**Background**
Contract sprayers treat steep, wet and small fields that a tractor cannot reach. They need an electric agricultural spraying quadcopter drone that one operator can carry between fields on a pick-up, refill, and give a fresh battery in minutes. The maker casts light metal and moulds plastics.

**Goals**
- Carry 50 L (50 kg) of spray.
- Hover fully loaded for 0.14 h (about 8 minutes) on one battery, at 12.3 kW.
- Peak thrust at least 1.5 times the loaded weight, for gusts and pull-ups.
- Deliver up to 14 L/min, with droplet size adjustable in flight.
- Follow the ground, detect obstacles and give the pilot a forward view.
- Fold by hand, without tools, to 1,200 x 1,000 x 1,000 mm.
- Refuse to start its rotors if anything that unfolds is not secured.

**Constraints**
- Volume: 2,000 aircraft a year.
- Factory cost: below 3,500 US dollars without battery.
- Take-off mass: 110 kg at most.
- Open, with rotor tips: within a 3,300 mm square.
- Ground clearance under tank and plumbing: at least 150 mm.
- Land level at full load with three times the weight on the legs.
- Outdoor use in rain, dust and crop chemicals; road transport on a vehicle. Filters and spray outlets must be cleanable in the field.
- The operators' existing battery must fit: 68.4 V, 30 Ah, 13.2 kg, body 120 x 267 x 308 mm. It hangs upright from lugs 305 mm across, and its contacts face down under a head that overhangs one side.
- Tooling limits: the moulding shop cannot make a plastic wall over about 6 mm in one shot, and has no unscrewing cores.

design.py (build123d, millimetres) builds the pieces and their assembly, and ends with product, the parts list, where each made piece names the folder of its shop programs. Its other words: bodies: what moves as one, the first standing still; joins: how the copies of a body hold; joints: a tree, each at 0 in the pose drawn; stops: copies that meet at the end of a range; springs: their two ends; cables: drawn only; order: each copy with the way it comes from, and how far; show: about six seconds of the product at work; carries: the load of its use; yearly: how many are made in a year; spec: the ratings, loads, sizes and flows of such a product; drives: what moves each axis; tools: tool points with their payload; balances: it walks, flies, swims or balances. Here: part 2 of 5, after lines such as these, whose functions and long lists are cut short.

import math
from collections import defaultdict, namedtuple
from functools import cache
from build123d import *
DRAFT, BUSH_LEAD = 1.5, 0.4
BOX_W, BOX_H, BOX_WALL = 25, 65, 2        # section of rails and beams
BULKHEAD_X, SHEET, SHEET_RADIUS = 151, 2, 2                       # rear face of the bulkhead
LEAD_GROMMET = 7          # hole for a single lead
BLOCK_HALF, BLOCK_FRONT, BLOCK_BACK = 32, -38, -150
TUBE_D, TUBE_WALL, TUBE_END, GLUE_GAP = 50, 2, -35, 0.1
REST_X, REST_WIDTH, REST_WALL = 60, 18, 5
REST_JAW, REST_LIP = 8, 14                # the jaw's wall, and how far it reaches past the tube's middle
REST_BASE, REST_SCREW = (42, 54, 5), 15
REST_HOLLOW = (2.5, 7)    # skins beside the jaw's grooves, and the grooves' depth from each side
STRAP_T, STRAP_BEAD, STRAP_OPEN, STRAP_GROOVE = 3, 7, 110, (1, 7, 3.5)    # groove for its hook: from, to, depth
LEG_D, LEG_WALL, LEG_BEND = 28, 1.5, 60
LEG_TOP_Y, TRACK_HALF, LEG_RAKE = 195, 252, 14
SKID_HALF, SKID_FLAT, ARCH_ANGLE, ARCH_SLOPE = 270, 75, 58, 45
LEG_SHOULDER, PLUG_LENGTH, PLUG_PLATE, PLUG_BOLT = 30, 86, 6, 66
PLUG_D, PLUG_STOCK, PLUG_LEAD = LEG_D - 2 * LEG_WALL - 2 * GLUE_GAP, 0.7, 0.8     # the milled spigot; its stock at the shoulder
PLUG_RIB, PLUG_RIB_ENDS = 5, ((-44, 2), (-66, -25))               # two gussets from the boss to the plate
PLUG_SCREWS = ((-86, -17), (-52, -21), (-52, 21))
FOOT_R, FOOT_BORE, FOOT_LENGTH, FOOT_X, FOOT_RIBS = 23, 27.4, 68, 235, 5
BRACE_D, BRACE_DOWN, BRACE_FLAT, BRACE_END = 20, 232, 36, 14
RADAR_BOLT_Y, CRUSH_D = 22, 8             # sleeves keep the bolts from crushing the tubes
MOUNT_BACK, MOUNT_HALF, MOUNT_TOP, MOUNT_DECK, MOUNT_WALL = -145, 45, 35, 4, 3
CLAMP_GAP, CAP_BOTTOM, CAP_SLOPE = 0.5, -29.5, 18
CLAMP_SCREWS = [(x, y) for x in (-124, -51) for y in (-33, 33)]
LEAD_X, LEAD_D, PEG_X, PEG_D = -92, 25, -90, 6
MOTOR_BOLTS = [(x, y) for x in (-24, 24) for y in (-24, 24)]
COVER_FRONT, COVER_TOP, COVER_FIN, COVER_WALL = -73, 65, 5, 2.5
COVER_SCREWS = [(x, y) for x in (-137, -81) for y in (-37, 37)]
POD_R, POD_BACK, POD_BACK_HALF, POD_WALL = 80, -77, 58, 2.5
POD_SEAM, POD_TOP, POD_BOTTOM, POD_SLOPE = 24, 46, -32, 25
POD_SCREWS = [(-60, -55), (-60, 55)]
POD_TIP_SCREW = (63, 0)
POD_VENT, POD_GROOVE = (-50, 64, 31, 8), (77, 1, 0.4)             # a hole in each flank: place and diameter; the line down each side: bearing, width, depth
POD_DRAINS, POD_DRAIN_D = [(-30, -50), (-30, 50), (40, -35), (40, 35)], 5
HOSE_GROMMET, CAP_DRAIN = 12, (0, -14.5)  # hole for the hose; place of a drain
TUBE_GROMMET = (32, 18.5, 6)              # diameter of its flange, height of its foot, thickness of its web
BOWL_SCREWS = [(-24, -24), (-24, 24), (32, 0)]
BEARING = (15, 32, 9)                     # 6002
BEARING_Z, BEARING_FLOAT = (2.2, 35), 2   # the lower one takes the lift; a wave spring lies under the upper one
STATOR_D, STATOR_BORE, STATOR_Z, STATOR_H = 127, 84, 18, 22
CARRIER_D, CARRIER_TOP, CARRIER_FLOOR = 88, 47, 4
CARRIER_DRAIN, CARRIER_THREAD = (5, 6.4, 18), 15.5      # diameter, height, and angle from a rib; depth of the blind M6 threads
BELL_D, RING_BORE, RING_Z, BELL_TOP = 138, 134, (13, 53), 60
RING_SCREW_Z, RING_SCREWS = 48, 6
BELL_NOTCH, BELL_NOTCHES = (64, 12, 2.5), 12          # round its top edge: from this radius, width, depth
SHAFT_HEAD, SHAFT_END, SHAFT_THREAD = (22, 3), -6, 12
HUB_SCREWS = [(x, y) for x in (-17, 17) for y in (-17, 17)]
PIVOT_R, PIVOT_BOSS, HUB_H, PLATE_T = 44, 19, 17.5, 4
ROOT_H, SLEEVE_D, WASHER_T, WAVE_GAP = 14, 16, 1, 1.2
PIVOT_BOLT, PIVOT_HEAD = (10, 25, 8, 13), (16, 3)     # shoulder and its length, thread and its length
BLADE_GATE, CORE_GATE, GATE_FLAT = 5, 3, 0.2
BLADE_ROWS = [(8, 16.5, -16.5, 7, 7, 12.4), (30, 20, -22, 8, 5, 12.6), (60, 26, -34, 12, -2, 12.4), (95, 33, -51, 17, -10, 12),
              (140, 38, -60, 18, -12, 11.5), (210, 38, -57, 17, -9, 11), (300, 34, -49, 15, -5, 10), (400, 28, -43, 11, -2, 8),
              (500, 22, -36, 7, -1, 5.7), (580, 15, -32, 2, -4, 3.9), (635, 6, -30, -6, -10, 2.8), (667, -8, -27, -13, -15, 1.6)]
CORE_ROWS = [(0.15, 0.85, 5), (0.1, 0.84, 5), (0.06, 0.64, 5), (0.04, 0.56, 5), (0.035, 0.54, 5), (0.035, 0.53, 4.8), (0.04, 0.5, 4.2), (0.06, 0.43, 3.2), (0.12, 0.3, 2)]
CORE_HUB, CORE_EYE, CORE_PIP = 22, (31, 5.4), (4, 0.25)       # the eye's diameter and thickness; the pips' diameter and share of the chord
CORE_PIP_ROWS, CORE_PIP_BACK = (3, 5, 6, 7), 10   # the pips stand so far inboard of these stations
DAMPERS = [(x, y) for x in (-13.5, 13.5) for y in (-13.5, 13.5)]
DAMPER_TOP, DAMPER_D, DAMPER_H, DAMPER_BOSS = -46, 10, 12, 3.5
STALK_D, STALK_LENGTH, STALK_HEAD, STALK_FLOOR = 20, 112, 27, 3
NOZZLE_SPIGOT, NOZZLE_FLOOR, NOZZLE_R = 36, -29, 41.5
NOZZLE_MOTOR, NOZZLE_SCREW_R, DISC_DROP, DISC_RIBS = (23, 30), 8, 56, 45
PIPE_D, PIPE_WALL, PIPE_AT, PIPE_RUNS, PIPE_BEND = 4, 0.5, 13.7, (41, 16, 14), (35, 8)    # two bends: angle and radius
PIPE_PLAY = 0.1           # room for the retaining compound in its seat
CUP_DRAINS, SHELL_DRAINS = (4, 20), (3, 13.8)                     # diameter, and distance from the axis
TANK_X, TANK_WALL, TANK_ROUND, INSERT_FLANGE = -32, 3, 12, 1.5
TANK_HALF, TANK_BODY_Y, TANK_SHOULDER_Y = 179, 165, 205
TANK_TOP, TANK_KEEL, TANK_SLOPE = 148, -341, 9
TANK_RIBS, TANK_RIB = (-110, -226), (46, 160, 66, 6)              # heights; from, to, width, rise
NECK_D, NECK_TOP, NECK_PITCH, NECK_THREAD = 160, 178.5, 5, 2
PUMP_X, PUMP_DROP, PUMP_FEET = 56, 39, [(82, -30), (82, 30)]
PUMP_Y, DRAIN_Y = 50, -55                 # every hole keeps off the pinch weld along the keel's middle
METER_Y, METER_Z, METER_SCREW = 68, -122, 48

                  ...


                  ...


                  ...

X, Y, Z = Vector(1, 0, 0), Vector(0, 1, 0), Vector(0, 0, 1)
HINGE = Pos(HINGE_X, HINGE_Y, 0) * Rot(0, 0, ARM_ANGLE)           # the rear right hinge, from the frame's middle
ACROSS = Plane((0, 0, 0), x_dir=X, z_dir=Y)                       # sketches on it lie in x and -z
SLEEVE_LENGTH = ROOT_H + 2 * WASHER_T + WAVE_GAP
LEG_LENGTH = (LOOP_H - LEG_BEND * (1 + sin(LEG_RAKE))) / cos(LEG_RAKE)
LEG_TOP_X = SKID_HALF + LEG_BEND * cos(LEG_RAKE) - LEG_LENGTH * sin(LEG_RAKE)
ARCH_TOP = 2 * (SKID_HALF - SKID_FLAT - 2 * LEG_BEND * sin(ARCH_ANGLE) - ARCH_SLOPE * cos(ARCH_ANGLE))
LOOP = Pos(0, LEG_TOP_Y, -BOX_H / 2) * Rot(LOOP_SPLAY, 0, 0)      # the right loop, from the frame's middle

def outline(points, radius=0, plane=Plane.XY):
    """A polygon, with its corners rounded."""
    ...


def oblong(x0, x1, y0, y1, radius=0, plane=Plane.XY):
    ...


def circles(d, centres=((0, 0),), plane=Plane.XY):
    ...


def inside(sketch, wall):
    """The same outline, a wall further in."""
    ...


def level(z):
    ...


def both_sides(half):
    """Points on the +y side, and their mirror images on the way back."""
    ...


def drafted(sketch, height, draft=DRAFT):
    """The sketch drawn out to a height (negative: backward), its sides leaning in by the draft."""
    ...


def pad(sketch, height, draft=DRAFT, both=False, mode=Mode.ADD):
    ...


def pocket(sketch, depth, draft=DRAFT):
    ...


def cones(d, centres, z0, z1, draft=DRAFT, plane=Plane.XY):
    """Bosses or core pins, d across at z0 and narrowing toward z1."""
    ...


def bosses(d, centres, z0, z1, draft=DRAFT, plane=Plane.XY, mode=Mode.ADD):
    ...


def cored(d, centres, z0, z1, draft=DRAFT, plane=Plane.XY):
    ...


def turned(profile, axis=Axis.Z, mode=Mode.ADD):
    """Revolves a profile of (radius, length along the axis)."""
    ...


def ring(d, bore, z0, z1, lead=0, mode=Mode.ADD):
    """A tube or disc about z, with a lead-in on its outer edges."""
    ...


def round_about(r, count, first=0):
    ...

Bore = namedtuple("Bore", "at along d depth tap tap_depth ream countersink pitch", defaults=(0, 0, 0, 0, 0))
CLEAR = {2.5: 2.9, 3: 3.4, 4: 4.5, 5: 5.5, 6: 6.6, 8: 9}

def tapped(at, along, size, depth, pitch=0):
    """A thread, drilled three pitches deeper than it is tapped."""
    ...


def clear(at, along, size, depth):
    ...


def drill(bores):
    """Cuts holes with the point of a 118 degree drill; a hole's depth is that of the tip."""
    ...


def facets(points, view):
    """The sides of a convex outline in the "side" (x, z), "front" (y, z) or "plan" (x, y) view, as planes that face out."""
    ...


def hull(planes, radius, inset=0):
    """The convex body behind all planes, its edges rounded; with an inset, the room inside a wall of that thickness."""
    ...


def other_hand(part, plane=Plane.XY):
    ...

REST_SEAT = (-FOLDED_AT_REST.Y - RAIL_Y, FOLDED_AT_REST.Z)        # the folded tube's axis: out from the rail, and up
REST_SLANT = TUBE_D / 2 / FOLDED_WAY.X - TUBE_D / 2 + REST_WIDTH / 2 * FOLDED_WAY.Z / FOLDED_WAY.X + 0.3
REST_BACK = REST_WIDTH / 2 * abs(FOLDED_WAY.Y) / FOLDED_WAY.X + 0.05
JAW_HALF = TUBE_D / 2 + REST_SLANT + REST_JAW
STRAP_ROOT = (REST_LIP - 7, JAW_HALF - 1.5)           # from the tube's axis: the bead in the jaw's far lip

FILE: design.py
@cache
def make_arm_rest():
    """A strut with a springy jaw for the folded arm; x out from the rail, y toward the jaw, z along the rail."""
    out, up = REST_SEAT
    r, long, high, base = TUBE_D / 2, *REST_BASE
    with BuildPart() as rest:
        with BuildSketch():
            strut = [(base - REST_WALL, -high / 2 + 2), (out - 8, up - r - REST_SLANT - 2), (out - r - 2, up), (base - REST_WALL, high / 2 - 6)]
            add(outline(strut))
            add(inside(outline(strut), REST_WALL), mode=Mode.SUBTRACT)
            with Locations((out - REST_BACK, up)):
                SlotCenterToCenter(2 * REST_SLANT, 2 * (r + REST_JAW), rotation=90)
                SlotCenterToCenter(2 * REST_SLANT, 2 * r, rotation=90, mode=Mode.SUBTRACT)
            # A keyhole in the far lip holds the strap's bead, and a groove in the near lip its hook
            with Locations((out, up)):
                add(circles(STRAP_BEAD + 6, [STRAP_ROOT]))
                add(circles(STRAP_BEAD - 0.2, [STRAP_ROOT]), mode=Mode.SUBTRACT)
                add(oblong(STRAP_ROOT[0], 50, STRAP_ROOT[1] - STRAP_T / 2, STRAP_ROOT[1] + STRAP_T / 2), mode=Mode.SUBTRACT)
                start, end, depth = STRAP_GROOVE
                add(outline([(start - 1, -JAW_HALF - 1), (start, depth + 1 - JAW_HALF), (end + 0.8, depth + 1 - JAW_HALF), (end - 0.4, -JAW_HALF - 1)]), mode=Mode.SUBTRACT)
            add(oblong(out + REST_LIP, out + 50, up - 50, up + 50), mode=Mode.SUBTRACT)
            for share in (0.35, 0.62):
                a, b = (Vector(strut[i]) + (Vector(strut[j]) - Vector(strut[i])) * share for i, j in ((0, 1), (3, 2)))
                way = (b - a).normalized()
                across = Vector(way.Y, -way.X) * 2
                add(outline([a + way * 2.5 + across, b - way * 2.5 + across, b - way * 2.5 - across, a + way * 2.5 - across]))
        extrude(amount=REST_WIDTH / 2, both=True)
        extrude(oblong(-high / 2, high / 2, -long / 2, long / 2, 4, Plane.YZ), base)
        extrude(circles(CLEAR[5], [(0, -REST_SCREW), (0, REST_SCREW)], Plane.YZ), base, mode=Mode.SUBTRACT)
        # The jaw is too thick for one shot: a groove, and a pin hole in each lip, hollow it from both sides down to a web
        skin, deep = REST_HOLLOW
        with BuildSketch(mode=Mode.PRIVATE) as hollow:
            with Locations((out - REST_BACK, up)):
                SlotCenterToCenter(2 * REST_SLANT, 2 * (r + REST_JAW - skin), rotation=90)
                SlotCenterToCenter(2 * REST_SLANT, 2 * (r + skin), rotation=90, mode=Mode.SUBTRACT)
            add(oblong(out - 1.5, out + 50, up - 50, up + 50), mode=Mode.SUBTRACT)
            add(circles(2, [(out + REST_LIP - 3, up - r - 6), (out + REST_LIP - 3, up + r + 6)]))
        extrude(hollow.sketch, REST_WIDTH, both=True, mode=Mode.SUBTRACT)
        extrude(hollow.sketch, REST_WIDTH / 2 - deep, both=True)
    return rest.part


@cache
def make_rest_strap():
    """From the tube's axis: it runs from its bead round the folded arm, and hooks into the jaw's near lip; it is pulled off by its tab"""
    (x, y), (start, end, depth), t, crest, low = STRAP_ROOT, STRAP_GROOVE, STRAP_T, TUBE_D / 2 + REST_BACK, -JAW_HALF
    inner = [(x, y - t / 2), (REST_LIP + 2, y - t / 2), (crest, 16), (crest, -16), (REST_LIP + 0.5, low + 2), (REST_LIP - 2, low + 0.6)]
    hook = [(end - 0.07, low + 0.6), (end + 0.6, low + depth + 0.7), (start + 1.5, low + depth + 0.7), (start + 0.5, low - 0.6), (start + 2, low - 3.4)]
    outer = [(crest + 4, low - 3.4), (crest + 4, low - 0.6), (REST_LIP + 4.5, low + 1), (crest + t, -16.8), (crest + t, 16.8), (REST_LIP + 3.8, y + t / 2), (x, y + t / 2)]
    with BuildPart() as strap:
        with BuildSketch():
            add(outline(inner + hook + outer, 0.5))
            add(circles(STRAP_BEAD, [STRAP_ROOT]))
        extrude(amount=REST_WIDTH / 2, both=True)
    return strap.part


# ---------------------------------------------------------------- Landing gear

# The loop's centre line: a straight, then a bend; a negative bend turns outward
LOOP_PATH = [(LEG_LENGTH - LEG_SHOULDER, 90 + LEG_RAKE), (SKID_FLAT, ARCH_ANGLE), (ARCH_SLOPE, -ARCH_ANGLE), (ARCH_TOP, -ARCH_ANGLE), (ARCH_SLOPE, ARCH_ANGLE), (SKID_FLAT, 90 + LEG_RAKE), (LEG_LENGTH - LEG_SHOULDER, 0)]


def leg_point(end, down):
    """On the axis of the front (-1) or rear (1) leg, measured down from the frame."""
    return Vector(end * (LEG_TOP_X + down * sin(LEG_RAKE)), 0, -down * cos(LEG_RAKE))


def leg_way(end):
    return (leg_point(end, 1) - leg_point(end, 0)).normalized()


def brace_seat(end, side):
    """On the inner side of a leg, in the frame's coordinates; z points along the bolt toward the tank."""
    loop = Rot(0, 0, 90 - 90 * side) * LOOP
    at, way = (loop * Pos(leg_point(end * side, BRACE_DOWN))).position, (loop * Pos(leg_way(end * side))).position - loop.position
    inward = Vector(end * way.Z, 0, -end * way.X).normalized()
    return Location(Plane(at + inward * LEG_D / 2, x_dir=Y, z_dir=inward))


def loop_bores():
    bores = []
    for end in (-1, 1):
        seat = Plane(LOOP.inverse() * brace_seat(end, 1))
        bores += [Bore(seat.origin, -seat.z_dir, CRUSH_D + 0.2, LEG_D / 4), clear(seat.origin - seat.z_dir * LEG_D, seat.z_dir, 5, LEG_D / 4)]
        bores += [clear(leg_point(end, PLUG_BOLT) + Y * LEG_D / 2, -Y, 5, LEG_D + 0.5)]
    return bores


@cache
def make_landing_loop():
    with BuildPart() as loop:
        here, way, path = leg_point(-1, LEG_SHOULDER), leg_way(-1), []
        for straight, bend in LOOP_PATH:
            path.append(Edge.make_line(here, here + way * straight))
            here += way * straight
            if bend:
                about = Axis((0, 0, 0), -Y)
                spoke = -way.rotate(about, math.copysign(90, bend)) * LEG_BEND
                path.append(Edge.make_three_point_arc(*[here - spoke + spoke.rotate(about, bend * share) for share in (0, 0.5, 1)]))
                here, way = path[-1] @ 1, way.rotate(about, bend)
        with BuildSketch(Plane(leg_point(-1, LEG_SHOULDER), x_dir=Y, z_dir=leg_way(-1))):
            Circle(LEG_D / 2)
            Circle(LEG_D / 2 - LEG_WALL, mode=Mode.SUBTRACT)
        sweep(path=Wire(path))
        drill(loop_bores())
    return loop.part


# The rear right leg as its corner sees it, and the plug's own axes: z up the leg, y along its cross bolt
PLUG_FRAME = HINGE.inverse() * LOOP * Location(Plane(leg_point(1, 0), x_dir=Y.cross(-leg_way(1)), z_dir=-leg_way(1)))
PLUG_FACE = Plane(PLUG_FRAME.inverse() * Pos(0, 0, -BOX_H / 2))


@cache
def plug_casting():
    """A plate under the corner, with a gusseted boss and a spigot for the leg."""
    top = PLUG_FRAME.position
    with BuildPart() as plug:
        pad(outline([(top.X - 26, top.Y + 9), (top.X + 19, -27), (BLOCK_FRONT - 2, -32), (BLOCK_FRONT - 2, 32), (top.X - 8, top.Y + 22)], 9, PLUG_FACE), -PLUG_PLATE, 19)
        bosses(LEG_D + 1.5, [(0, 0)], 6, -LEG_SHOULDER, 1)
        for end in PLUG_RIB_ENDS:
            toe = PLUG_FACE.from_local_coords((*end, 1 - PLUG_PLATE))
            reach, web = math.hypot(toe.X, toe.Y), Plane((0, 0, 0), x_dir=(toe.X, toe.Y, 0), z_dir=Z)
            with BuildPart(mode=Mode.ADD):
                side = outline([(0, 3), (reach, toe.Z + 2), (reach - 0.5, toe.Z), (LEG_D / 2, 1 - LEG_SHOULDER), (0, 1 - LEG_SHOULDER)], plane=Plane((0, 0, 0), x_dir=web.x_dir, z_dir=-web.y_dir))
                extrude(side, PLUG_RIB, both=True)
                pad(oblong(-5, reach + 5, -PLUG_RIB / 2, PLUG_RIB / 2, plane=web.offset(-LEG_SHOULDER)), 55, -1, mode=Mode.INTERSECT)
        bosses(PLUG_D + 2 * PLUG_STOCK, [(0, 0)], -LEG_SHOULDER + 1, -PLUG_LENGTH, 0.5)
        split(bisect_by=PLUG_FACE, keep=Keep.BOTTOM)
        cored(LEG_D - 9.8, [(0, 0)], 8, -PLUG_LENGTH - 1, 0.7)
    return plug.part


def plug_bores():
    return [clear(PLUG_FACE.from_local_coords(p), -PLUG_FACE.z_dir, 5, PLUG_PLATE + 0.5) for p in PLUG_SCREWS] + [clear((0, LEG_D / 2 - LEG_WALL, -PLUG_BOLT), -Y, 5, LEG_D)]


@cache
def make_leg_plug_a():
    with BuildPart() as plug:
        add(plug_casting())
        # The spigot is milled round and parallel, with a lead-in
        r = PLUG_D / 2
        turned([(r, -LEG_SHOULDER), (r, PLUG_LEAD - PLUG_LENGTH), (r - PLUG_LEAD, -PLUG_LENGTH), (r + 3, -PLUG_LENGTH), (r + 3, -LEG_SHOULDER)], mode=Mode.SUBTRACT)
        drill(plug_bores())
    return plug.part


@cache
def make_leg_plug_b():
    return other_hand(make_leg_plug_a(), Plane.YZ)


BRACE_HALF = brace_seat(1, 1).position.Y


@cache
def make_leg_brace():
    """Tube along x with both ends pressed flat, z along its bolts."""
    end, flat = BRACE_HALF + BRACE_END, math.pi * (BRACE_D - LEG_WALL) / 2 + LEG_WALL
    round_to = end - BRACE_FLAT - 1.2 * BRACE_D
    with BuildPart() as brace:
        for inset, mode in ((0, Mode.ADD), (LEG_WALL, Mode.SUBTRACT)):
            for side in (-1, 1):
                sections = []
                for x, wide, thick in ((0, BRACE_D + 0.01, BRACE_D), (round_to, BRACE_D + 0.01, BRACE_D), (end - BRACE_FLAT, flat, 2 * LEG_WALL + 0.02 * bool(inset)), (end, flat, 2 * LEG_WALL))[:4 - bool(inset)]:
                    with BuildSketch(Plane.YZ.offset(side * x), mode=Mode.PRIVATE) as section:
                        SlotOverall(wide - 2 * inset, thick - 2 * inset)
                    sections.append(section.sketch)
                loft(sections, ruled=True, mode=mode)
        with Locations(*[(s * x, 0) for s in (-1, 1) for x in (BRACE_HALF, RADAR_BOLT_Y)]):
            Hole(CLEAR[5] / 2)
        cored(CRUSH_D + 0.2, [(-RADAR_BOLT_Y, 0), (RADAR_BOLT_Y, 0)], 0, -BRACE_D, 0)
    return brace.part


def crush_length(tube):
    """From a tube's near outside to its far inside."""
    return round(tube / 2 + math.sqrt((tube / 2 - LEG_WALL) ** 2 - (CRUSH_D / 2 - BUSH_LEAD) ** 2), 1)


def crush_sleeve(tube):
    with BuildPart() as sleeve:
        ring(CRUSH_D, CLEAR[5], 0, crush_length(tube), BUSH_LEAD)
    return sleeve.part


@cache
def make_leg_sleeve():
    return crush_sleeve(LEG_D)


@cache
def make_brace_sleeve():
    return crush_sleeve(BRACE_D)


@cache
def make_foot():
    """A ribbed rubber sleeve, along z."""
    pitch = FOOT_LENGTH / (FOOT_RIBS - 0.3)
    with BuildPart() as foot:
        ring(2 * FOOT_R - 7, FOOT_BORE, -FOOT_LENGTH / 2, FOOT_LENGTH / 2)
        for k in range(FOOT_RIBS):
            z = -FOOT_LENGTH / 2 + k * pitch
            ring(2 * FOOT_R, LEG_D + 2, z, z + 0.7 * pitch, 2.5)
    return foot.part


RADAR_PLATE = (14, 40, 42, 70)            # above the bolts, below them, foot, width
RADAR_LEAN = math.degrees(math.asin(abs(Plane(brace_seat(1, 1)).z_dir.Z)))
TERRAIN_SCREWS = [(27, -24), (27, 24)]


@cache
def make_radar_bracket():
    """Its level foot lies on z = 0 and points to +x; its upright leans as the legs do."""
    above, below, foot, width = RADAR_PLATE
    with BuildPart() as bracket:
        with BuildSketch(Plane.XZ) as section:
            up, back = Vector(sin(RADAR_LEAN), cos(RADAR_LEAN)), Vector(cos(RADAR_LEAN), -sin(RADAR_LEAN))
            crook = Vector(SHEET / tan(45 - RADAR_LEAN / 2), SHEET)
            add(outline([(0, 0), (foot, 0), (foot, SHEET), crook, up * (above + below) + back * SHEET, up * (above + below)]))
            fillet(section.vertices().sort_by_distance(crook)[0], SHEET_RADIUS)
            fillet(section.vertices().sort_by_distance((0, 0))[0], SHEET_RADIUS + SHEET)
        extrude(amount=width / 2, both=True)
        extrude(circles(CLEAR[4], TERRAIN_SCREWS), SHEET, mode=Mode.SUBTRACT)
        extrude(circles(CLEAR[5], [(-RADAR_BOLT_Y, 0), (RADAR_BOLT_Y, 0)], RADAR_FACE), SHEET, mode=Mode.SUBTRACT)
    return bracket.part


RADAR_FACE = Plane(Vector(sin(RADAR_LEAN), 0, cos(RADAR_LEAN)) * RADAR_PLATE[1], x_dir=Y, z_dir=(cos(RADAR_LEAN), 0, -sin(RADAR_LEAN)))


# ---------------------------------------------------------------- Motor pod

def pod_deck_plan(back, z):
    """The outline of the mount and its cap: square at the arm's end, round under the motor."""
    with BuildSketch(level(z)) as plan:
        add(oblong(back, 0, -MOUNT_HALF, MOUNT_HALF))
        fillet(plan.vertices().group_by(Axis.X)[0], 14)
        Circle(MOUNT_HALF)
    return plan.sketch


def tube_trough():
    extrude(circles(TUBE_D, plane=Plane.YZ.offset(TUBE_END + 0.5)), MOUNT_BACK, mode=Mode.SUBTRACT)


def mount_wells():
    return cones(6.6, CLAMP_SCREWS, MOUNT_TOP + 1, 17)


@cache
def mount_casting():
    """Upper half of the clamp: a deck for motor and controller, on cradles that bear on the tube."""
    under = MOUNT_TOP - MOUNT_DECK
    with BuildPart() as mount:
        plan = pod_deck_plan(MOUNT_BACK, CLAMP_GAP)
        pad(plan, MOUNT_TOP - CLAMP_GAP, 1)
        pocket(inside(plan, MOUNT_WALL), under - CLAMP_GAP)
        for x, _ in CLAMP_SCREWS[::2]:
            pad(oblong(x - 2.5, x + 2.5, -MOUNT_HALF + 1.5, MOUNT_HALF - 1.5, plane=level(under + 1)), CLAMP_GAP - under - 1, 1)
        bosses(11.5, CLAMP_SCREWS, under + 1, CLAMP_GAP, 1)
        cored(3.8, CLAMP_SCREWS, CLAMP_GAP - 1, 11, 1)
        add(mount_wells(), mode=Mode.SUBTRACT)
        bosses(13, MOTOR_BOLTS, under + 1, under - 2, 3)
        bosses(7, COVER_SCREWS, under + 1, under - 4, 3)
        # A spigot centres the motor and keeps its lower bearing in
        bosses(BEARING[1] - 0.15, [(0, 0)], MOUNT_TOP - 1, MOUNT_TOP + BEARING_Z[0] - 0.2, 1)
        cored(BEARING[1] - 4.5, [(0, 0)], under - 1, MOUNT_TOP + 3, 2)
        cored(LEAD_D + 3, [(LEAD_X, 0)], under - 1, MOUNT_TOP + 1, 3)
        tube_trough()
    return mount.part


def mount_bores():
    return ([tapped((x, y, CLAMP_GAP), Z, 5, 15) for x, y in CLAMP_SCREWS] + [clear((x, y, MOUNT_TOP), -Z, 6, 7) for x, y in MOTOR_BOLTS]
            + [tapped((x, y, MOUNT_TOP), -Z, 3, 9.5) for x, y in COVER_SCREWS])


@cache
def make_motor_mount():
    with BuildPart() as mount:
        add(mount_casting())
        drill(mount_bores())
    return mount.part


CAP_SEAT = -7                             # where the clamp screws' heads bear


def cap_niches(half, z0, z1):
    """Round each clamp screw, and open to the side."""
    return [drafted(oblong(x - half, x + half, y - math.copysign(half, y), 2 * y, half - 1.5, level(z0)), z1 - z0)[0] for x, y in CLAMP_SCREWS]


def cap_wells():
    return cap_niches(5.5, CAP_BOTTOM - 1, CAP_SEAT)


@cache
def cap_casting():
    """Lower half of the clamp, shaped like a boat; it also carries the nozzle."""
    floor = CAP_BOTTOM + MOUNT_WALL
    plan = pod_deck_plan(MOUNT_BACK + 2, -CLAMP_GAP)
    with BuildPart() as cap:
        pad(plan, CAP_BOTTOM + CLAMP_GAP, CAP_SLOPE)
        pocket(inside(plan, MOUNT_WALL), floor + CLAMP_GAP, CAP_SLOPE)
        with BuildPart(mode=Mode.ADD):
            for x, _ in CLAMP_SCREWS[::2]:
                pad(oblong(x - 2.5, x + 2.5, -MOUNT_HALF, MOUNT_HALF, plane=level(floor - 1)), -CLAMP_GAP - floor + 1, 1)
            add(cap_niches(8.3, floor - 1, -CLAMP_GAP))
            pad(inside(plan, 1), CAP_BOTTOM + CLAMP_GAP, CAP_SLOPE, mode=Mode.INTERSECT)
        add(cap_wells(), mode=Mode.SUBTRACT)
        bosses(10.8, DAMPERS, CAP_BOTTOM + 1, DAMPER_TOP, 1.5)
        cored(6.6, DAMPERS, floor + 1, DAMPER_TOP + 3, 1)
        bosses(7, BOWL_SCREWS, floor - 1, floor + 5, 3)
        tube_trough()
        # The peg keeps the tube from turning or pulling out
        bosses(PEG_D, [(PEG_X, 0)], floor - 1, -TUBE_D / 2 + TUBE_WALL + 0.5, 2)
    return cap.part


NOZZLE_LEAD_AT = (0, 14.5)


def cap_bores():
    floor = [Bore(Vector(*at, CAP_BOTTOM), Z, d, MOUNT_WALL + 1 + 0.3 * d) for at, d in (((0, 0), HOSE_GROMMET), (NOZZLE_LEAD_AT, LEAD_GROMMET), (CAP_DRAIN, POD_DRAIN_D))]
    return ([clear((x, y, -CLAMP_GAP), -Z, 5, 7) for x, y in CLAMP_SCREWS] + [clear((x, y, DAMPER_TOP), Z, 3, 3.5) for x, y in DAMPERS]
            + [tapped((x, y, CAP_BOTTOM), Z, 3, 9.5) for x, y in BOWL_SCREWS] + floor)


@cache
def make_mount_cap():
    with BuildPart() as cap:
        add(cap_casting())
        drill(cap_bores())
    return cap.part


POWER_D, BUS_D, SIGNAL_D = 6.5, 4, 3      # leads
RISERS = {"first pole": (2, 4, POWER_D), "second pole": (2, -4, POWER_D), "bus": (-7, 0, BUS_D), "nozzle": (7, 0, SIGNAL_D)}      # in the tube's hole: place and diameter


@cache
def make_tube_grommet():
    """Lines the tube's hole, is trapped under the mount's deck, and grips each lead; the slits by which it opens are not drawn"""
    (flange, foot, web), top = TUBE_GROMMET, MOUNT_TOP - MOUNT_DECK
    with BuildPart() as grommet:
        ring(flange, 0, foot, top)
        extrude(circles(TUBE_D, plane=Plane.YZ), flange, both=True, mode=Mode.SUBTRACT)
        ring(LEAD_D + 0.4, 0, foot, top - 1)
        cored(LEAD_D - 4, [(0, 0)], foot - 1, top - web, 1)
        for x, y, d in RISERS.values():
            cored(d - 0.3, [(x, y)], top, top - web, 0)
    return grommet.part


COVER_FOOT = 4                            # height of the cover's screw lands
CONTROLLER = (-133, -85, 37, 20)          # from, to, half width, height
PHASE_Z, PHASE_Y = MOUNT_TOP + 4, (12, 19, 26)                    # beside the hole for the other leads
PHASE_SIDES, PHASE_SOCKET = (PHASE_Y[0] - 3.5, PHASE_Y[-1] + 3.5), (-132, -118)
PHASE_NOTCH = [(PHASE_SIDES[0] - 0.8, MOUNT_TOP), (PHASE_SIDES[1] + 0.6, MOUNT_TOP), (PHASE_SIDES[1], MOUNT_TOP + 8), (PHASE_SIDES[0], MOUNT_TOP + 8)]


@cache
def cover_skin():
    with BuildPart() as skin:
        pad(oblong(MOUNT_BACK + 0.6, COVER_FRONT, -MOUNT_HALF + 0.6, MOUNT_HALF - 0.6, 9, level(MOUNT_TOP)), COVER_TOP - MOUNT_TOP)
        fillet(skin.edges().group_by(Axis.Z)[-1], 3)
    return skin.part


def cover_wells():
    return cones(7.8, COVER_SCREWS, COVER_TOP + 1, MOUNT_TOP + COVER_FOOT)


@cache
def cover_casting():
    """The finned case into which the motor controller is potted."""
    with BuildPart() as cover:
        add(cover_skin())
        with BuildPart(mode=Mode.SUBTRACT):
            pad(oblong(MOUNT_BACK + 3, COVER_FRONT - COVER_WALL, -MOUNT_HALF + 3, MOUNT_HALF - 3, 7, level(MOUNT_TOP)), COVER_TOP - COVER_WALL - MOUNT_TOP)
            for x, y in COVER_SCREWS:
                out = (math.copysign(1, x - LEAD_X + 15), math.copysign(1, y))
                pocket(oblong(x - 6.3 * out[0], x + 20 * out[0], y - 6.3 * out[1], y + 20 * out[1], 6, level(COVER_TOP)), MOUNT_TOP - 1 - COVER_TOP)
            pad(outline(PHASE_NOTCH, plane=Plane.YZ.offset(COVER_FRONT - 5)), 6, 0)
        for k in range(-4, 5):
            pad(oblong(MOUNT_BACK + 5.5, COVER_FRONT - 5, 7 * k - 1.3, 7 * k + 1.3, plane=level(COVER_TOP - 1)), COVER_FIN + 1, 3)
        add(cover_wells(), mode=Mode.SUBTRACT)
    return cover.part


def cover_bores():
    return [clear((x, y, MOUNT_TOP), Z, 3, COVER_FOOT + 0.5) for x, y in COVER_SCREWS]


@cache
def make_controller_cover():
    with BuildPart() as cover:
        add(cover_casting())
        drill(cover_bores())
    return cover.part


def pod_plan(inset):
    """Round about the motor, with straight flanks toward the arm."""
    reach = math.hypot(POD_BACK, POD_BACK_HALF)
    turn = math.degrees(math.atan2(POD_BACK_HALF, POD_BACK) - math.acos(POD_R / reach))
    r, back = POD_R - inset, POD_BACK + inset
    flank, corner = (r * cos(turn), r * sin(turn)), (back, (r - back * cos(turn)) / sin(turn))
    with BuildSketch(level(POD_SEAM)) as plan:
        with BuildLine():
            ThreePointArc((flank[0], -flank[1]), (r, 0), flank)
            Polyline(flank, corner, (back, -corner[1]), (flank[0], -flank[1]))
        make_face()
        fillet(plan.vertices().group_by(Axis.X)[0], 16 - inset)
    return plan.sketch


@cache
def pod_bowl_skin(inset):
    with BuildPart() as skin:
        pad(pod_plan(inset), POD_BOTTOM + inset - POD_SEAM, 4)
        fillet(skin.edges().group_by(Axis.Z)[0], 11 - inset)
    return skin.part


def pod_grooves(skin):
    bearing, wide, deep = POD_GROOVE
    with BuildPart() as grooves:
        for side in (-1, 1):
            extrude(oblong(POD_R - 15, POD_R + 1, -wide / 2, wide / 2, plane=Plane(Rot(0, 0, side * bearing))), POD_TOP + 1, both=True)
        add(skin(deep), mode=Mode.SUBTRACT)
    return grooves.part


@cache
def pod_bowl_wells():
    """Cored from below: under the two posts, and up to the screw at the tip."""
    return cones(5.6, POD_SCREWS, POD_BOTTOM - 1, POD_SEAM - 17, 1) + cones(9, [POD_TIP_SCREW], POD_BOTTOM - 1, POD_SEAM - 3, 1)


@cache
def make_pod_bowl():
    with BuildPart() as bowl:
        add(pod_bowl_skin(0))
        add(pod_bowl_skin(POD_WALL), mode=Mode.SUBTRACT)
        with BuildPart(mode=Mode.ADD):
            bosses(9.6, POD_SCREWS, POD_BOTTOM, POD_SEAM, 1)
            bosses(13, [POD_TIP_SCREW], POD_BOTTOM, POD_SEAM, 1)
            add(pod_bowl_skin(1), mode=Mode.INTERSECT)
        add(pod_bowl_wells(), mode=Mode.SUBTRACT)
        cored(2.4, POD_SCREWS, POD_SEAM + 1, POD_SEAM - 14, 0.5)
        cored(3.4, [POD_TIP_SCREW], POD_SEAM + 1, POD_SEAM - 4, 1)
        cored(3.6, BOWL_SCREWS, POD_BOTTOM + POD_WALL + 1, POD_BOTTOM - 1, 1)
        cored(2 * STALK_HEAD + 1.2, [(0, 0)], POD_BOTTOM + POD_WALL + 1, POD_BOTTOM - 1, 3)
        cored(POD_DRAIN_D, POD_DRAINS, POD_BOTTOM + POD_WALL + 1, POD_BOTTOM - 1, 1)
        add(pod_grooves(pod_bowl_skin), mode=Mode.SUBTRACT)
        # The opening through which mount and cap pass
        foot = MOUNT_HALF + 0.6 + (CAP_BOTTOM + CLAMP_GAP) * tan(CAP_SLOPE)
        gap = [(foot, CAP_BOTTOM), (MOUNT_HALF + 0.6, -CLAMP_GAP), (MOUNT_HALF + 1.2, POD_SEAM + 1)]
        extrude(outline([*gap, *[(-y, z) for y, z in reversed(gap)]], plane=Plane.YZ.offset(POD_BACK - 1)), 16, mode=Mode.SUBTRACT)
    return bowl.part


@cache
def pod_collar_skin(inset):
    with BuildPart() as skin:
        pad(pod_plan(inset / cos(POD_SLOPE)), POD_TOP - inset - POD_SEAM, POD_SLOPE)
    return skin.part


@cache
def pod_collar_wells():
    return cones(7.6, POD_SCREWS, POD_TOP + 1, POD_SEAM + 3, 1.5)


@cache
def pod_collar_moulding():
    with BuildPart() as collar:
        add(pod_collar_skin(0))
        add(pod_collar_skin(POD_WALL), mode=Mode.SUBTRACT)
        with BuildPart(mode=Mode.ADD):
            bosses(11.6, POD_SCREWS, POD_TOP, POD_SEAM)
            bosses(7, [POD_TIP_SCREW], POD_TOP, POD_SEAM)
            bosses(5, [(-54, -40), (-54, 40)], POD_TOP, MOUNT_TOP)
            add(pod_collar_skin(1), mode=Mode.INTERSECT)
        add(pod_collar_wells(), mode=Mode.SUBTRACT)
        cored(3.4, POD_SCREWS, POD_SEAM - 1, POD_SEAM + 4, 1)
        cored(2.4, [POD_TIP_SCREW], POD_SEAM - 1, POD_SEAM + 14, 0.5)
        cored(116, [(0, 0)], POD_TOP - POD_WALL - 1, POD_TOP + 1, 3)
        add(pod_grooves(pod_collar_skin), mode=Mode.SUBTRACT)
        # Room for the mount, the controller's cover and the phase leads
        pocket(oblong(POD_BACK - 5, COVER_FRONT + 1.5, -MOUNT_HALF - 1.2, MOUNT_HALF + 1.2, plane=level(POD_SEAM - 1)), POD_TOP - POD_SEAM + 2)
        pocket(oblong(POD_BACK - 5, POD_BACK + 16, -MOUNT_HALF - 1.2, MOUNT_HALF + 1.2, plane=level(POD_SEAM - 1)), MOUNT_TOP - POD_SEAM + 1.5)
        pocket(oblong(POD_BACK - 5, POD_BACK + 16, PHASE_SIDES[0] - 1, PHASE_SIDES[1] + 1, plane=level(POD_SEAM - 1)), POD_TOP - POD_WALL - POD_SEAM + 0.5)
    return collar.part


def collar_bores():
    x, y, z, d = POD_VENT
    return [Bore(Vector(x, side * (y + 4), z), -side * Y, d, 12) for side in (-1, 1)]


@cache
def make_pod_collar():
    with BuildPart() as collar:
        add(pod_collar_moulding())
        drill(collar_bores())
    return collar.part


# ---------------------------------------------------------------- Motor

BEARING_TOP = BEARING_Z[1] + BEARING[2]
CARRIER_BOSS, SHOULDERS = CARRIER_THREAD + 7.5, (BEARING_Z[0] + BEARING[2], BEARING_Z[1] - BEARING_FLOAT)

@cache
def carrier_casting():
    """A cup for the stator round a hub for the bearings, with stock on its seats and its foot."""
    with BuildPart() as carrier:
        bosses(CARRIER_D + 1.4, [(0, 0)], -0.5, STATOR_Z + 0.4, 1)
        bosses(STATOR_BORE + 1.6, [(0, 0)], STATOR_Z, STATOR_Z + STATOR_H, 1)
        cored(STATOR_BORE - 6, [(0, 0)], STATOR_Z + STATOR_H + 1, CARRIER_FLOOR, 1)
        bosses(BEARING[1] + 9.5, [(0, 0)], 3, CARRIER_TOP, 1)
        bosses(13, MOTOR_BOLTS, 3, CARRIER_BOSS, 2)
        for turn in range(0, 360, 90):
            # Each boss is joined fully to the wall, and a rib runs between each two
            pad(oblong(math.hypot(*MOTOR_BOLTS[0]) - 1.5, STATOR_BORE / 2 - 1, -5.8, 5.8, plane=Plane(Rot(0, 0, turn + 45) * Pos(0, 0, 3))), CARRIER_BOSS - 3, 1.5)
            pad(oblong(18, STATOR_BORE / 2 - 2, -1.8, 1.8, plane=Plane(Rot(0, 0, turn) * Pos(0, 0, 3))), 28)
        cored(4.8, MOTOR_BOLTS, -1, CARRIER_THREAD, 1.5)
        cored(BEARING[1] - 0.6, [(0, 0)], -1, SHOULDERS[0] - 0.4, 1)
        cored(BEARING[1] - 3, [(0, 0)], SHOULDERS[0] - 1, SHOULDERS[1] + 1, 1)
        cored(BEARING[1] - 0.6, [(0, 0)], CARRIER_TOP + 1, SHOULDERS[1] + 0.4, 1)
    return carrier.part


FIXED_SEAT = [(BEARING[1] / 2 + 0.6, 0), (BEARING[1] / 2 - 0.01, 0.6), (BEARING[1] / 2 - 0.01, SHOULDERS[0]), (BEARING[1] / 2 - 2.5, SHOULDERS[0])]
FLOATING_SEAT = [(BEARING[1] / 2 + 0.6, CARRIER_TOP), (BEARING[1] / 2 + 0.01, CARRIER_TOP - 0.6), (BEARING[1] / 2 + 0.01, SHOULDERS[1]), (BEARING[1] / 2 - 2.5, SHOULDERS[1])]
STATOR_SEAT = [(STATOR_BORE / 2 - 0.63, STATOR_Z + STATOR_H), (STATOR_BORE / 2 - 0.03, STATOR_Z + STATOR_H - 0.6), (STATOR_BORE / 2 - 0.03, STATOR_Z), (CARRIER_D / 2 + 1, STATOR_Z)]


def carrier_bores():
    """Four blind threads, and a drain at the floor of each room between the ribs."""
    d, z, turn = CARRIER_DRAIN
    drains = [Bore(Vector(x, y, z), -Vector(x, y).normalized(), d, 10) for x, y in round_about(CARRIER_D / 2 + 1, 4, turn)]
    return [tapped((x, y, 0), Z, 6, CARRIER_THREAD) for x, y in MOTOR_BOLTS] + drains


@cache
def make_stator_carrier():
    with BuildPart() as carrier:
        add(carrier_casting())
        turned([(0, -2), (60, -2), (60, 0), *FIXED_SEAT, (0, SHOULDERS[0])], mode=Mode.SUBTRACT)
        turned([(0, CARRIER_TOP), *FLOATING_SEAT, (0, SHOULDERS[1])], mode=Mode.SUBTRACT)
        turned([*STATOR_SEAT, (60, STATOR_Z), (60, 50), (STATOR_SEAT[0][0], 50)], mode=Mode.SUBTRACT)
        drill(carrier_bores())
    return carrier.part


BELL_WEB, BELL_RIM = BELL_TOP - 3.5, RING_Z[1] - 8.5
BELL_SPIGOT = [(RING_BORE / 2 - 0.62, BELL_RIM), (RING_BORE / 2 - 0.02, BELL_RIM + 0.6), (RING_BORE / 2 - 0.02, RING_Z[1]), (BELL_D / 2 + 1, RING_Z[1])]


def bell_vents(z0, z1):
    """Six windows between the spokes."""
    window = [(35, -11), (54, -20.5), (57.5, 0), (54, 20.5), (35, 11)]
    return [drafted(outline(window, 4, Plane(Rot(0, 0, turn) * Pos(0, 0, z0))), z1 - z0, 3)[0] for turn in range(0, 360, 60)]


def bell_notches():
    start, wide, deep = BELL_NOTCH
    seats = [Plane(Rot(0, 0, 360 * (k + 0.5) / BELL_NOTCHES) * Pos(0, 0, BELL_TOP + 1)) for k in range(BELL_NOTCHES)]
    return [drafted(oblong(start, BELL_D / 2 + 4, -wide / 2, wide / 2, 2, seat), -deep - 1, 5)[0] for seat in seats]


@cache
def bell_casting():
    with BuildPart() as bell:
        bosses(BELL_D + 0.1, [(0, 0)], RING_Z[1] - 0.4, BELL_TOP + 0.4, 1)
        bosses(RING_BORE + 1.1, [(0, 0)], RING_Z[1], BELL_RIM, 1.5)
        cored(RING_BORE - 11, [(0, 0)], BELL_RIM - 1, BELL_WEB, 3)
        bosses(25, [(0, 0)], BELL_WEB + 1, CARRIER_TOP + 1.5, 2)
        bosses(20, [(0, 0)], CARRIER_TOP + 2, BEARING_TOP - 0.4, 2)
        bosses(10, HUB_SCREWS, BELL_WEB + 1, BELL_TOP - 10, 3)
        for turn in range(30, 360, 60):
            pad(oblong(11, RING_BORE / 2 - 4, -1.8, 1.8, plane=Plane(Rot(0, 0, turn) * Pos(0, 0, BELL_WEB + 1))), -6, 3)
        cored(3.8, HUB_SCREWS, BELL_TOP - 11, BELL_TOP + 1, 1.5)
        cored(BEARING[0] - 0.6, [(0, 0)], BEARING_TOP - 1, BELL_TOP + 1, 1)
        add(bell_vents(BELL_WEB - 0.5, BELL_TOP + 1), mode=Mode.SUBTRACT)
        add(bell_notches(), mode=Mode.SUBTRACT)
    return bell.part


RING_SCREW_SEATS = [Location(Plane((x, y, RING_SCREW_Z + 0.5), z_dir=(x, y, 0))) for x, y in round_about(BELL_D / 2, RING_SCREWS)]
SHAFT_SEAT = [(BEARING[0] / 2 + 0.5, BELL_TOP), (BEARING[0] / 2, BELL_TOP - 0.5), (BEARING[0] / 2, BEARING_TOP)]


def bell_bores():
    inward = [-Plane(seat).z_dir for seat in RING_SCREW_SEATS]
    return [tapped(seat.position + way * (BELL_D - RING_BORE) / 2, way, 3, 7.5) for seat, way in zip(RING_SCREW_SEATS, inward)] + [tapped((x, y, BELL_TOP), -Z, 5, 11.7) for x, y in HUB_SCREWS]


@cache
def make_motor_bell():
    with BuildPart() as bell:
        add(bell_casting())
        turned([*BELL_SPIGOT, (80, RING_Z[1]), (80, 40), (BELL_SPIGOT[0][0], 40)], mode=Mode.SUBTRACT)
        turned([(0, 40), (12, 40), (12, BEARING_TOP), *SHAFT_SEAT[::-1], (80, BELL_TOP), (80, 70), (0, 70)], mode=Mode.SUBTRACT)
        drill(bell_bores())
    return bell.part


SHAFT_PROFILE = [(SHAFT_THREAD / 2 - 0.8, SHAFT_END), (SHAFT_THREAD / 2, SHAFT_END + 0.8), (SHAFT_THREAD / 2, BEARING_Z[0] + 3), (BEARING[0] / 2 - 0.5, BEARING_Z[0] + 3), (BEARING[0] / 2, BEARING_Z[0] + 3.5),
                 (BEARING[0] / 2, BEARING_TOP - 0.3), (BEARING[0] / 2 + 0.02, BEARING_TOP), (BEARING[0] / 2 + 0.02, BELL_TOP), (SHAFT_HEAD[0] / 2, BELL_TOP), (SHAFT_HEAD[0] / 2, BELL_TOP + SHAFT_HEAD[1])]
SHAFT_RELIEF = (SHAFT_THREAD / 2 - 0.8, BEARING_Z[0] + 1, BEARING_Z[0] + 3)


@cache
def make_motor_shaft():
    with BuildPart() as shaft:
        turned([(0, SHAFT_END), *SHAFT_PROFILE, (0, SHAFT_PROFILE[-1][1])])
        ring(SHAFT_THREAD + 2, 2 * SHAFT_RELIEF[0], *SHAFT_RELIEF[1:], mode=Mode.SUBTRACT)
    return shaft.part


SPACER = (20, BEARING[0] + 1, BEARING_Z[1] - BEARING_Z[0] - BEARING[2])


@cache
def make_bearing_spacer():
    with BuildPart() as spacer:
        ring(SPACER[0], SPACER[1], 0, SPACER[2], BUSH_LEAD)
    return spacer.part


# ---------------------------------------------------------------- Rotor

HUB_FOOT, HUB_HALF = 4, 31


@cache
def clamp_casting():
    """Lower blade clamp: a hollow bridge on the bell, with a post in which each pivot's shoulder seats."""
    with BuildPart() as clamp:
        with BuildSketch() as plan:
            add(outline(both_sides([(-PIVOT_R - PIVOT_BOSS - 1, 15), (-20, HUB_HALF), (20, HUB_HALF), (PIVOT_R + PIVOT_BOSS + 1, 15)]), 12))
        sketch = plan.sketch
        pad(sketch, HUB_H, 2)
        pocket(inside(sketch, 3), HUB_H - 4, 2)
        bosses(18, [(-PIVOT_R, 0), (PIVOT_R, 0)], HUB_H - 3, 0, 2)
        bosses(SHAFT_HEAD[0] + 6, [(0, 0)], HUB_H - 3, 0, 2)
        bosses(15.5, HUB_SCREWS, HUB_H - 3, 0, 2)
        cored(SHAFT_HEAD[0] + 0.3, [(0, 0)], 0, HUB_H - 4, 1)
        cored(10, HUB_SCREWS, HUB_H + 1, HUB_FOOT, 2)
        cored(6.2, [(-PIVOT_R, 0), (PIVOT_R, 0)], -1, HUB_H - 4, 1.5)
    return clamp.part


def clamp_bores():
    (shoulder, length, size, _), tops = PIVOT_BOLT, [Vector(x, 0, HUB_H) for x in (-PIVOT_R, PIVOT_R)]
    seats = [Bore(top, -Z, shoulder - 0.2, length - PLATE_T - SLEEVE_LENGTH + 1 + 0.3 * shoulder, ream=shoulder) for top in tops]
    return [clear((x, y, 0), Z, 5, HUB_FOOT + 0.5) for x, y in HUB_SCREWS] + [tapped(top, -Z, size, HUB_H + 2.5) for top in tops] + seats


@cache
def make_blade_clamp():
    with BuildPart() as clamp:
        add(clamp_casting())
        drill(clamp_bores())
    return clamp.part


PLATE_OUTLINE = both_sides([(-PIVOT_R - PIVOT_BOSS, PIVOT_BOSS), (PIVOT_R + PIVOT_BOSS, PIVOT_BOSS)])
PLATE_CORNER, PLATE_HOLE = PIVOT_BOSS - 1, PIVOT_BOLT[0] + 0.1


@cache
def make_clamp_plate():
    with BuildPart() as plate:
        extrude(outline(PLATE_OUTLINE, PLATE_CORNER), PLATE_T)
        with Locations((-PIVOT_R, 0), (PIVOT_R, 0)):
            Hole(PLATE_HOLE / 2)
    return plate.part


@cache
def make_blade_sleeve():
    with BuildPart() as sleeve:
        ring(SLEEVE_D, PLATE_HOLE, 0, SLEEVE_LENGTH, BUSH_LEAD)
    return sleeve.part


def blade_line(row, share):
    """The camber line of a blade section, at a share of the chord from the leading edge."""
    x, lead, trail, lead_z, trail_z, _ = row
    arch = 0.16 * (lead - trail) * min(1, (x - BLADE_ROWS[0][0]) / 90) * share * (1 - share)
    return Vector(x, lead + (trail - lead) * share, lead_z + (trail_z - lead_z) * share + arch)


def blade_section(row):
    """An aerofoil that is thickest near its round nose, so that its mass lies forward and lift twists it little; it is fuller toward the root."""
    thick, full = row[5], max(0, 1 - row[0] / 70)
    shares = [(1 - cos(15 * k)) / 2 for k in range(13)]
    half = [math.sqrt(s) * (0.45 + (thick - 0.5) * (1.8 * (1 - s) ** 2.1 * (1 - full) + full * math.sqrt(1 - 0.98 * s))) for s in shares]
    top, bottom = ([blade_line(row, s) + Z * side * h for s, h in zip(shares, half)] for side in (1, -1))
    skins = [Edge.make_spline(side[1:], parameters=list(range(12))) for side in (top, bottom)]
    return Face(Wire([skins[0], Edge.make_line(top[-1], bottom[-1]), skins[1], Edge.make_spline([bottom[1], top[0], top[1]], parameters=[0, 1, 2])]))


def gate_flat(radius, gate):
    """A flat for the gate behind a root's eye"""
    half = gate / 2 + 0.8
    pad(oblong(-radius - GATE_FLAT, 3 - radius, -half, half, 0.5, level(ROOT_H / 2)), half, 1, both=True)


@cache
def blade_outside():
    with BuildPart() as blade:
        loft([blade_section(row) for row in BLADE_ROWS])
        for z in (0, ROOT_H):
            bosses(2 * PIVOT_BOSS, [(0, 0)], ROOT_H / 2, z)
        gate_flat(PIVOT_BOSS, BLADE_GATE)
    return blade.part


def blade_bore():
    return cones(SLEEVE_D + 0.45, [(0, 0)], -1, ROOT_H, 0.5)


def core_section(row, front, back, thick):
    points = [blade_line(row, (front + back) / 2 + (back - front) / 2 * cos(turn)) + Z * thick / 2 * sin(turn) for turn in range(0, 360, 30)]
    return Face(Wire([Edge.make_spline(points, periodic=True, parameters=list(range(13)))]))


def core_pips():
    """They hold the core's tongue in the middle of the blade's mould, and are trimmed to its skin."""
    spots = [blade_line(BLADE_ROWS[row], CORE_PIP[1]) - X * CORE_PIP_BACK for row in CORE_PIP_ROWS]
    return [cones(CORE_PIP[0], [(spot.X, spot.Y)], spot.Z + side * 0.6, spot.Z + side * 9, 5)[0] for spot in spots for side in (-1, 1)]


@cache
def core_body():
    """The blade is solid. All but its tip is too thick for one shot, and is moulded over a core of the same nylon"""
    with BuildPart() as core:
        loft([core_section(row, *sizes) for row, sizes in zip(BLADE_ROWS, CORE_ROWS)], ruled=True)
        for side in (-1, 1):
            bosses(CORE_EYE[0], [(0, 0)], ROOT_H / 2, (ROOT_H + side * CORE_EYE[1]) / 2)
            bosses(CORE_HUB, [(0, 0)], ROOT_H / 2, (ROOT_H + side * ROOT_H) / 2)
        gate_flat(CORE_EYE[0] / 2, CORE_GATE)
    return core.part


@cache
def core_outside():
    with BuildPart() as pips:
        add(core_pips())
        add(blade_outside(), mode=Mode.INTERSECT)
    with BuildPart() as core:
        add(core_body())
        add(pips.part)
    return core.part


@cache
def make_root_core_ccw():
    with BuildPart() as core:
        add(core_outside())
        add(blade_bore(), mode=Mode.SUBTRACT)
    return core.part


@cache
def make_root_core_cw():
    return other_hand(make_root_core_ccw(), Plane.XZ)


@cache
def make_blade_ccw():
    with BuildPart() as blade:
        add(blade_outside())
        add(core_body(), mode=Mode.SUBTRACT)
        add(core_pips(), mode=Mode.SUBTRACT)
    return blade.part


@cache
def make_blade_cw():
    return other_hand(make_blade_ccw(), Plane.XZ)


# ---------------------------------------------------------------- Nozzle

STALK_CUP, STALK_CONE, SPIGOT_LENGTH, SPIGOT_SEAT = 12, -84, 9, 21.5


@cache
def stalk_cores():
    """From above the cup, its drains and the bore, whose collar keeps the rain out; from below the cone and the socket."""
    with BuildPart() as upper:
        bosses(2 * STALK_HEAD - 4, [(0, 0)], STALK_CUP + 1, 0, 2)
        cored(8, DAMPERS, -1, DAMPER_BOSS, 3)
        cored(STALK_D, [(0, 0)], -1, STALK_CUP / 2, 2)
        bosses(STALK_D - 3.9, [(0, 0)], STALK_CUP / 2 + 1, STALK_CONE - 1, 0.5)
        bosses(CUP_DRAINS[0], round_about(CUP_DRAINS[1], 4), 1, -STALK_FLOOR - 1, 0)
        bosses(4, DAMPERS, DAMPER_BOSS + 1, -STALK_FLOOR - 1, 0)
    with BuildPart() as lower:
        r, top = NOZZLE_SPIGOT / 2, SPIGOT_LENGTH + 0.5 - STALK_LENGTH
        turned([(0, -STALK_LENGTH - 1), (r + 0.1, -STALK_LENGTH - 1), (r - 0.1, top), (r - 1.5, top), (STALK_D / 2 - 2.7, STALK_CONE), (0, STALK_CONE)])
    return upper.part, lower.part


@cache
def make_nozzle_stalk():
    with BuildPart() as stalk:
        turned([(0, STALK_CUP), (STALK_HEAD, STALK_CUP), (STALK_HEAD, -STALK_FLOOR - 1), (0, -STALK_FLOOR - 1)])
        under = -STALK_FLOOR - 0.18
        extrude(outline([(-30, under + 0.3), (0, under), (30, under + 0.3), (30, -9), (-30, -9)], plane=Plane.YZ), 30, both=True, mode=Mode.SUBTRACT)
        turned([(0, -1), (STALK_D / 2 + 3, -1), (STALK_D / 2, -STALK_FLOOR - 3), (STALK_D / 2, STALK_CONE), (19.5, -STALK_LENGTH + 11), (21, -STALK_LENGTH + 9), (20.5, -STALK_LENGTH), (0, -STALK_LENGTH)])
        for side in (-1, 1):
            seat = [(0, STALK_LENGTH - SPIGOT_LENGTH / 2)]
            bosses(7, seat, side * 19, side * SPIGOT_SEAT, 3, ACROSS)
            cored(3.3, seat, side * (SPIGOT_SEAT + 1), side * 16, 1, ACROSS)
        add(list(stalk_cores()), mode=Mode.SUBTRACT)
    return stalk.part


SPOUT_END, SEAL = NOZZLE_FLOOR - 10, (4, 8, 2)
NOZZLE_SCREWS = [(0, -NOZZLE_SCREW_R), (0, NOZZLE_SCREW_R)]
FLARE_RIM = NOZZLE_FLOOR - 15


@cache
def shell_casting():
    """Holds the motor and leads its heat out to the flare in the rotor's wash; beside it a pipe takes the spray to the disc, and two holes drain the floor."""
    r, floor = NOZZLE_SPIGOT / 2, NOZZLE_FLOOR
    with BuildPart() as shell:
        turned([(r - 1.8, SPIGOT_LENGTH), (r - 0.2, SPIGOT_LENGTH), (r, 0), (19, 0), (19.4, floor), (27, floor - 2), (NOZZLE_R - 0.2, FLARE_RIM + 3), (NOZZLE_R, FLARE_RIM), (NOZZLE_R - 2.6, FLARE_RIM),
                (26, floor - 4.2), (18, floor - 3), (3.7, floor - 3), (3.5, floor - 8), (2.3, floor - 8), (2.3, floor - SEAL[2]), (SEAL[1] / 2, floor - SEAL[2]), (SEAL[1] / 2, floor), (r - 2.15, floor)])
        for side in (-1, 1):
            pad(oblong(-3.4, 3.4, side * (NOZZLE_MOTOR[0] / 2 + 0.4), side * (r - 1), plane=level(floor - 1)), SPIGOT_LENGTH - floor + 1, 0.5)
        bosses(7.5, [(PIPE_AT, 0)], floor - 1, SPOUT_END + 2, 1)
        cored(3.2, [(PIPE_AT, 0)], SPOUT_END + 1, floor + 1, 1)
        cored(3, NOZZLE_SCREWS, floor - 4, floor + 1, 1)
        cored(SHELL_DRAINS[0], round_about(SHELL_DRAINS[1], 6)[2:5:2], floor - 4, floor, 1)
    return shell.part


def shell_bores():
    seat = Bore(Vector(PIPE_AT, 0, SPOUT_END + 2), Z, PIPE_D - 0.1, 11, ream=PIPE_D + PIPE_PLAY)
    return [tapped((0, side * NOZZLE_SPIGOT / 2, SPIGOT_LENGTH / 2), -side * Y, 3, 7.5) for side in (-1, 1)] + [seat]


PIPE_WAY = Vector(-sin(PIPE_BEND[0]), 0, cos(PIPE_BEND[0]))


@cache
def pipe_path():
    """Up from the disc's well, over the motor, which keeps it from sliding down, and up again into the stalk's bore."""
    angle, radius = PIPE_BEND
    knee = Vector(PIPE_AT, 0, SPOUT_END + PIPE_RUNS[0])
    with BuildLine() as path:
        Line((PIPE_AT, 0, SPOUT_END), knee)
        bend = TangentArc(knee, knee + Vector(cos(angle) - 1, 0, sin(angle)) * radius, tangent=Z)
        slant = Line(bend @ 1, bend @ 1 + PIPE_WAY * PIPE_RUNS[1])
        back = TangentArc(slant @ 1, slant @ 1 + bend @ 1 - knee, tangent=PIPE_WAY)
        Line(back @ 1, back @ 1 + Z * PIPE_RUNS[2])
    return path.wire()


@cache
def make_feed_pipe():
    with BuildPart() as pipe:
        with BuildSketch(level(SPOUT_END)):
            with Locations((PIPE_AT, 0)):
                Circle(PIPE_D / 2)
                Circle(PIPE_D / 2 - PIPE_WALL, mode=Mode.SUBTRACT)
        sweep(path=pipe_path())
    return pipe.part


@cache
def make_nozzle_shell():
    with BuildPart() as shell:
        add(shell_casting())
        drill(shell_bores())
    return shell.part


DISC_HUB, DISC_FLOOR, DISC_RIM, DISC_SHAFT, DISC_FLAT = 17, 2.2, (40, 10), 4, 1.5


def flatted(d, flat, z):
    """A shaft's section with one flat."""
    with BuildSketch(level(z)) as section:
        Circle(d / 2)
        add(oblong(flat, d, -d, d), mode=Mode.SUBTRACT)
    return section.sketch


@cache
def make_nozzle_disc():
    rim, high = DISC_RIM
    with BuildPart() as disc:
        turned([(0, 0), (26, 0), (rim, high - 2), (rim - 0.1, high), (25.5, DISC_FLOOR), (4.6, DISC_FLOOR), (4.3, DISC_HUB), (0, DISC_HUB)])
        # Radial ribs part the film of liquid into threads
        rib = Solid.extrude(outline([(26, DISC_FLOOR - 0.5), (rim - 1, high - 1), (rim - 1.1, high + 0.6), (26.1, DISC_FLOOR + 1.2)], plane=Plane.XZ.offset(-0.5)).face(), -Y)
        with PolarLocations(0, DISC_RIBS):
            add(rib)
        pocket(flatted(DISC_SHAFT + 0.3, DISC_FLAT + 0.15, DISC_HUB), DISC_FLOOR + 1 - DISC_HUB, 0.55)
        cored(3, [(0, 0)], DISC_FLOOR + 2, -1, 1)
    return disc.part


# ---------------------------------------------------------------- Tank

def thread_turns(r0, r1, width, z, turns):
    """A right-hand trapezoid helix of the neck's pitch, so wide at r0 and narrowing to r1; it starts on +x at height z."""
    tip = width - 2 * (r1 - r0) * tan(THREAD_FLANK)
    section = Face(Wire.make_polygon([(r0, 0, -width / 2), (r1, 0, -tip / 2), (r1, 0, tip / 2), (r0, 0, width / 2)]))
    half = Solid.sweep(section, Wire([Edge.make_helix(NECK_PITCH, NECK_PITCH / 2, r0)]), is_frenet=True)
    return [half.moved(Pos(0, 0, z + k * NECK_PITCH / 2) * Rot(0, 0, 180 * k)) for k in range(round(2 * turns))]


THREAD_FLANK, THREAD_WIDTH, THREAD_PLAY, THREAD_START = 15, 2.7, 0.4, NECK_TOP - 12.5


@cache
def tank_body(inset):
    """The outside of the tank, or with an inset the room in it."""
    rise = (TANK_HALF - 22) * tan(TANK_SLOPE)
    lower = facets([(-TANK_HALF, 40), (-TANK_HALF, TANK_KEEL + 56), (-TANK_HALF + 22, TANK_KEEL + rise), (0, TANK_KEEL), (TANK_HALF - 22, TANK_KEEL + rise), (TANK_HALF, TANK_KEEL + 56), (TANK_HALF, 40)], "side")
    lower.append(Plane((0, 0, TANK_KEEL + 2), z_dir=-Z))
    for side in (-1, 1):
        lower.append(Plane((0, side * TANK_BODY_Y, 0), z_dir=side * Y))
        for end in (-1, 1):
            lower.append(Plane((end * (TANK_HALF - 17), side * TANK_BODY_Y, 0), z_dir=(end * 40, side * 17, 0)))
            lower.append(Plane((0, side * TANK_BODY_Y, TANK_KEEL + 33), z_dir=(end * tan(6), side * 0.8, -1)))
    half = TANK_HALF + 2
    upper = facets([(-half, 20), (-half + 16, 0), (half - 16, 0), (half, 20), (half, 98), (half - 34, TANK_TOP), (-half + 34, TANK_TOP), (-half, 98)], "side")
    for side in (-1, 1):
        upper += [Plane((0, side * TANK_SHOULDER_Y, 0), z_dir=side * Y), Plane((0, side * TANK_SHOULDER_Y, 100), z_dir=(0, side * 48, 40))]
        upper += [Plane((end * (half - 20), side * TANK_SHOULDER_Y, 0), z_dir=(end * 40, side * 20, 0)) for end in (-1, 1)]
    flare = [Plane((0, 0, 14), z_dir=Z)] + [Plane((end * (half - 17), 0, 0), z_dir=end * X) for end in (-1, 1)]
    flare += [Plane((0, side * TANK_BODY_Y, -5), z_dir=(0, side, -1)) for side in (-1, 1)] + [Plane((0, 0, -20), z_dir=-Z)]
    near, far, width, high = TANK_RIB
    with BuildPart() as body:
        add(hull(lower, TANK_ROUND, inset))
        add(hull(upper, TANK_ROUND - 4, inset))
        add(hull(flare, 4, inset))
        # Eight raised ribs stiffen the side walls
        for side in (-1, 1):
            plane, slope = ACROSS.offset(side * (TANK_BODY_Y - inset - 1)), 55
            shrink = inset * tan((90 - slope) / 2) - tan(slope)
            for z in TANK_RIBS:
                for end in (-1, 1):
                    pad(oblong(end * (near + shrink), end * (far - 3 - shrink), -z - width / 2 + shrink, -z + width / 2 - shrink, 18 - shrink, plane), side * (high + 1), slope)
        r, z = NECK_D / 2 - inset, TANK_TOP - inset
        with BuildSketch(Plane.XZ) as neck:
            Polygon((0, z - 5), (r + 10, z - 5), (r + 10, z), (r, z), (r, NECK_TOP + inset), (0, NECK_TOP + inset), align=None)
            fillet(neck.vertices().sort_by_distance((r, z))[0], 3 + inset)
        revolve(axis=Axis.Z)
        for turn in () if inset else thread_turns(r - 0.5, r + NECK_THREAD, THREAD_WIDTH, THREAD_START, 1.5):
            add(Rot(0, 0, 90) * turn)
    return body.part


@cache
def tank_blown():
    with BuildPart() as tank:
        add(tank_body(0))
        add(tank_body(TANK_WALL), mode=Mode.SUBTRACT)
    return tank.part


# Seats on the tank: z points into the tank, x away from its middle or up
PUMP_SEATS = [Pos(0, PUMP_Y) * Rot(0, 0, turn) * Pos(0, 0, TANK_KEEL) * Rot(0, -TANK_SLOPE, 0) * Pos(PUMP_X, 0, 0) for turn in (180, 0)]
METER_SEAT = Location(Plane((-TANK_HALF, METER_Y, METER_Z), x_dir=Z, z_dir=X))
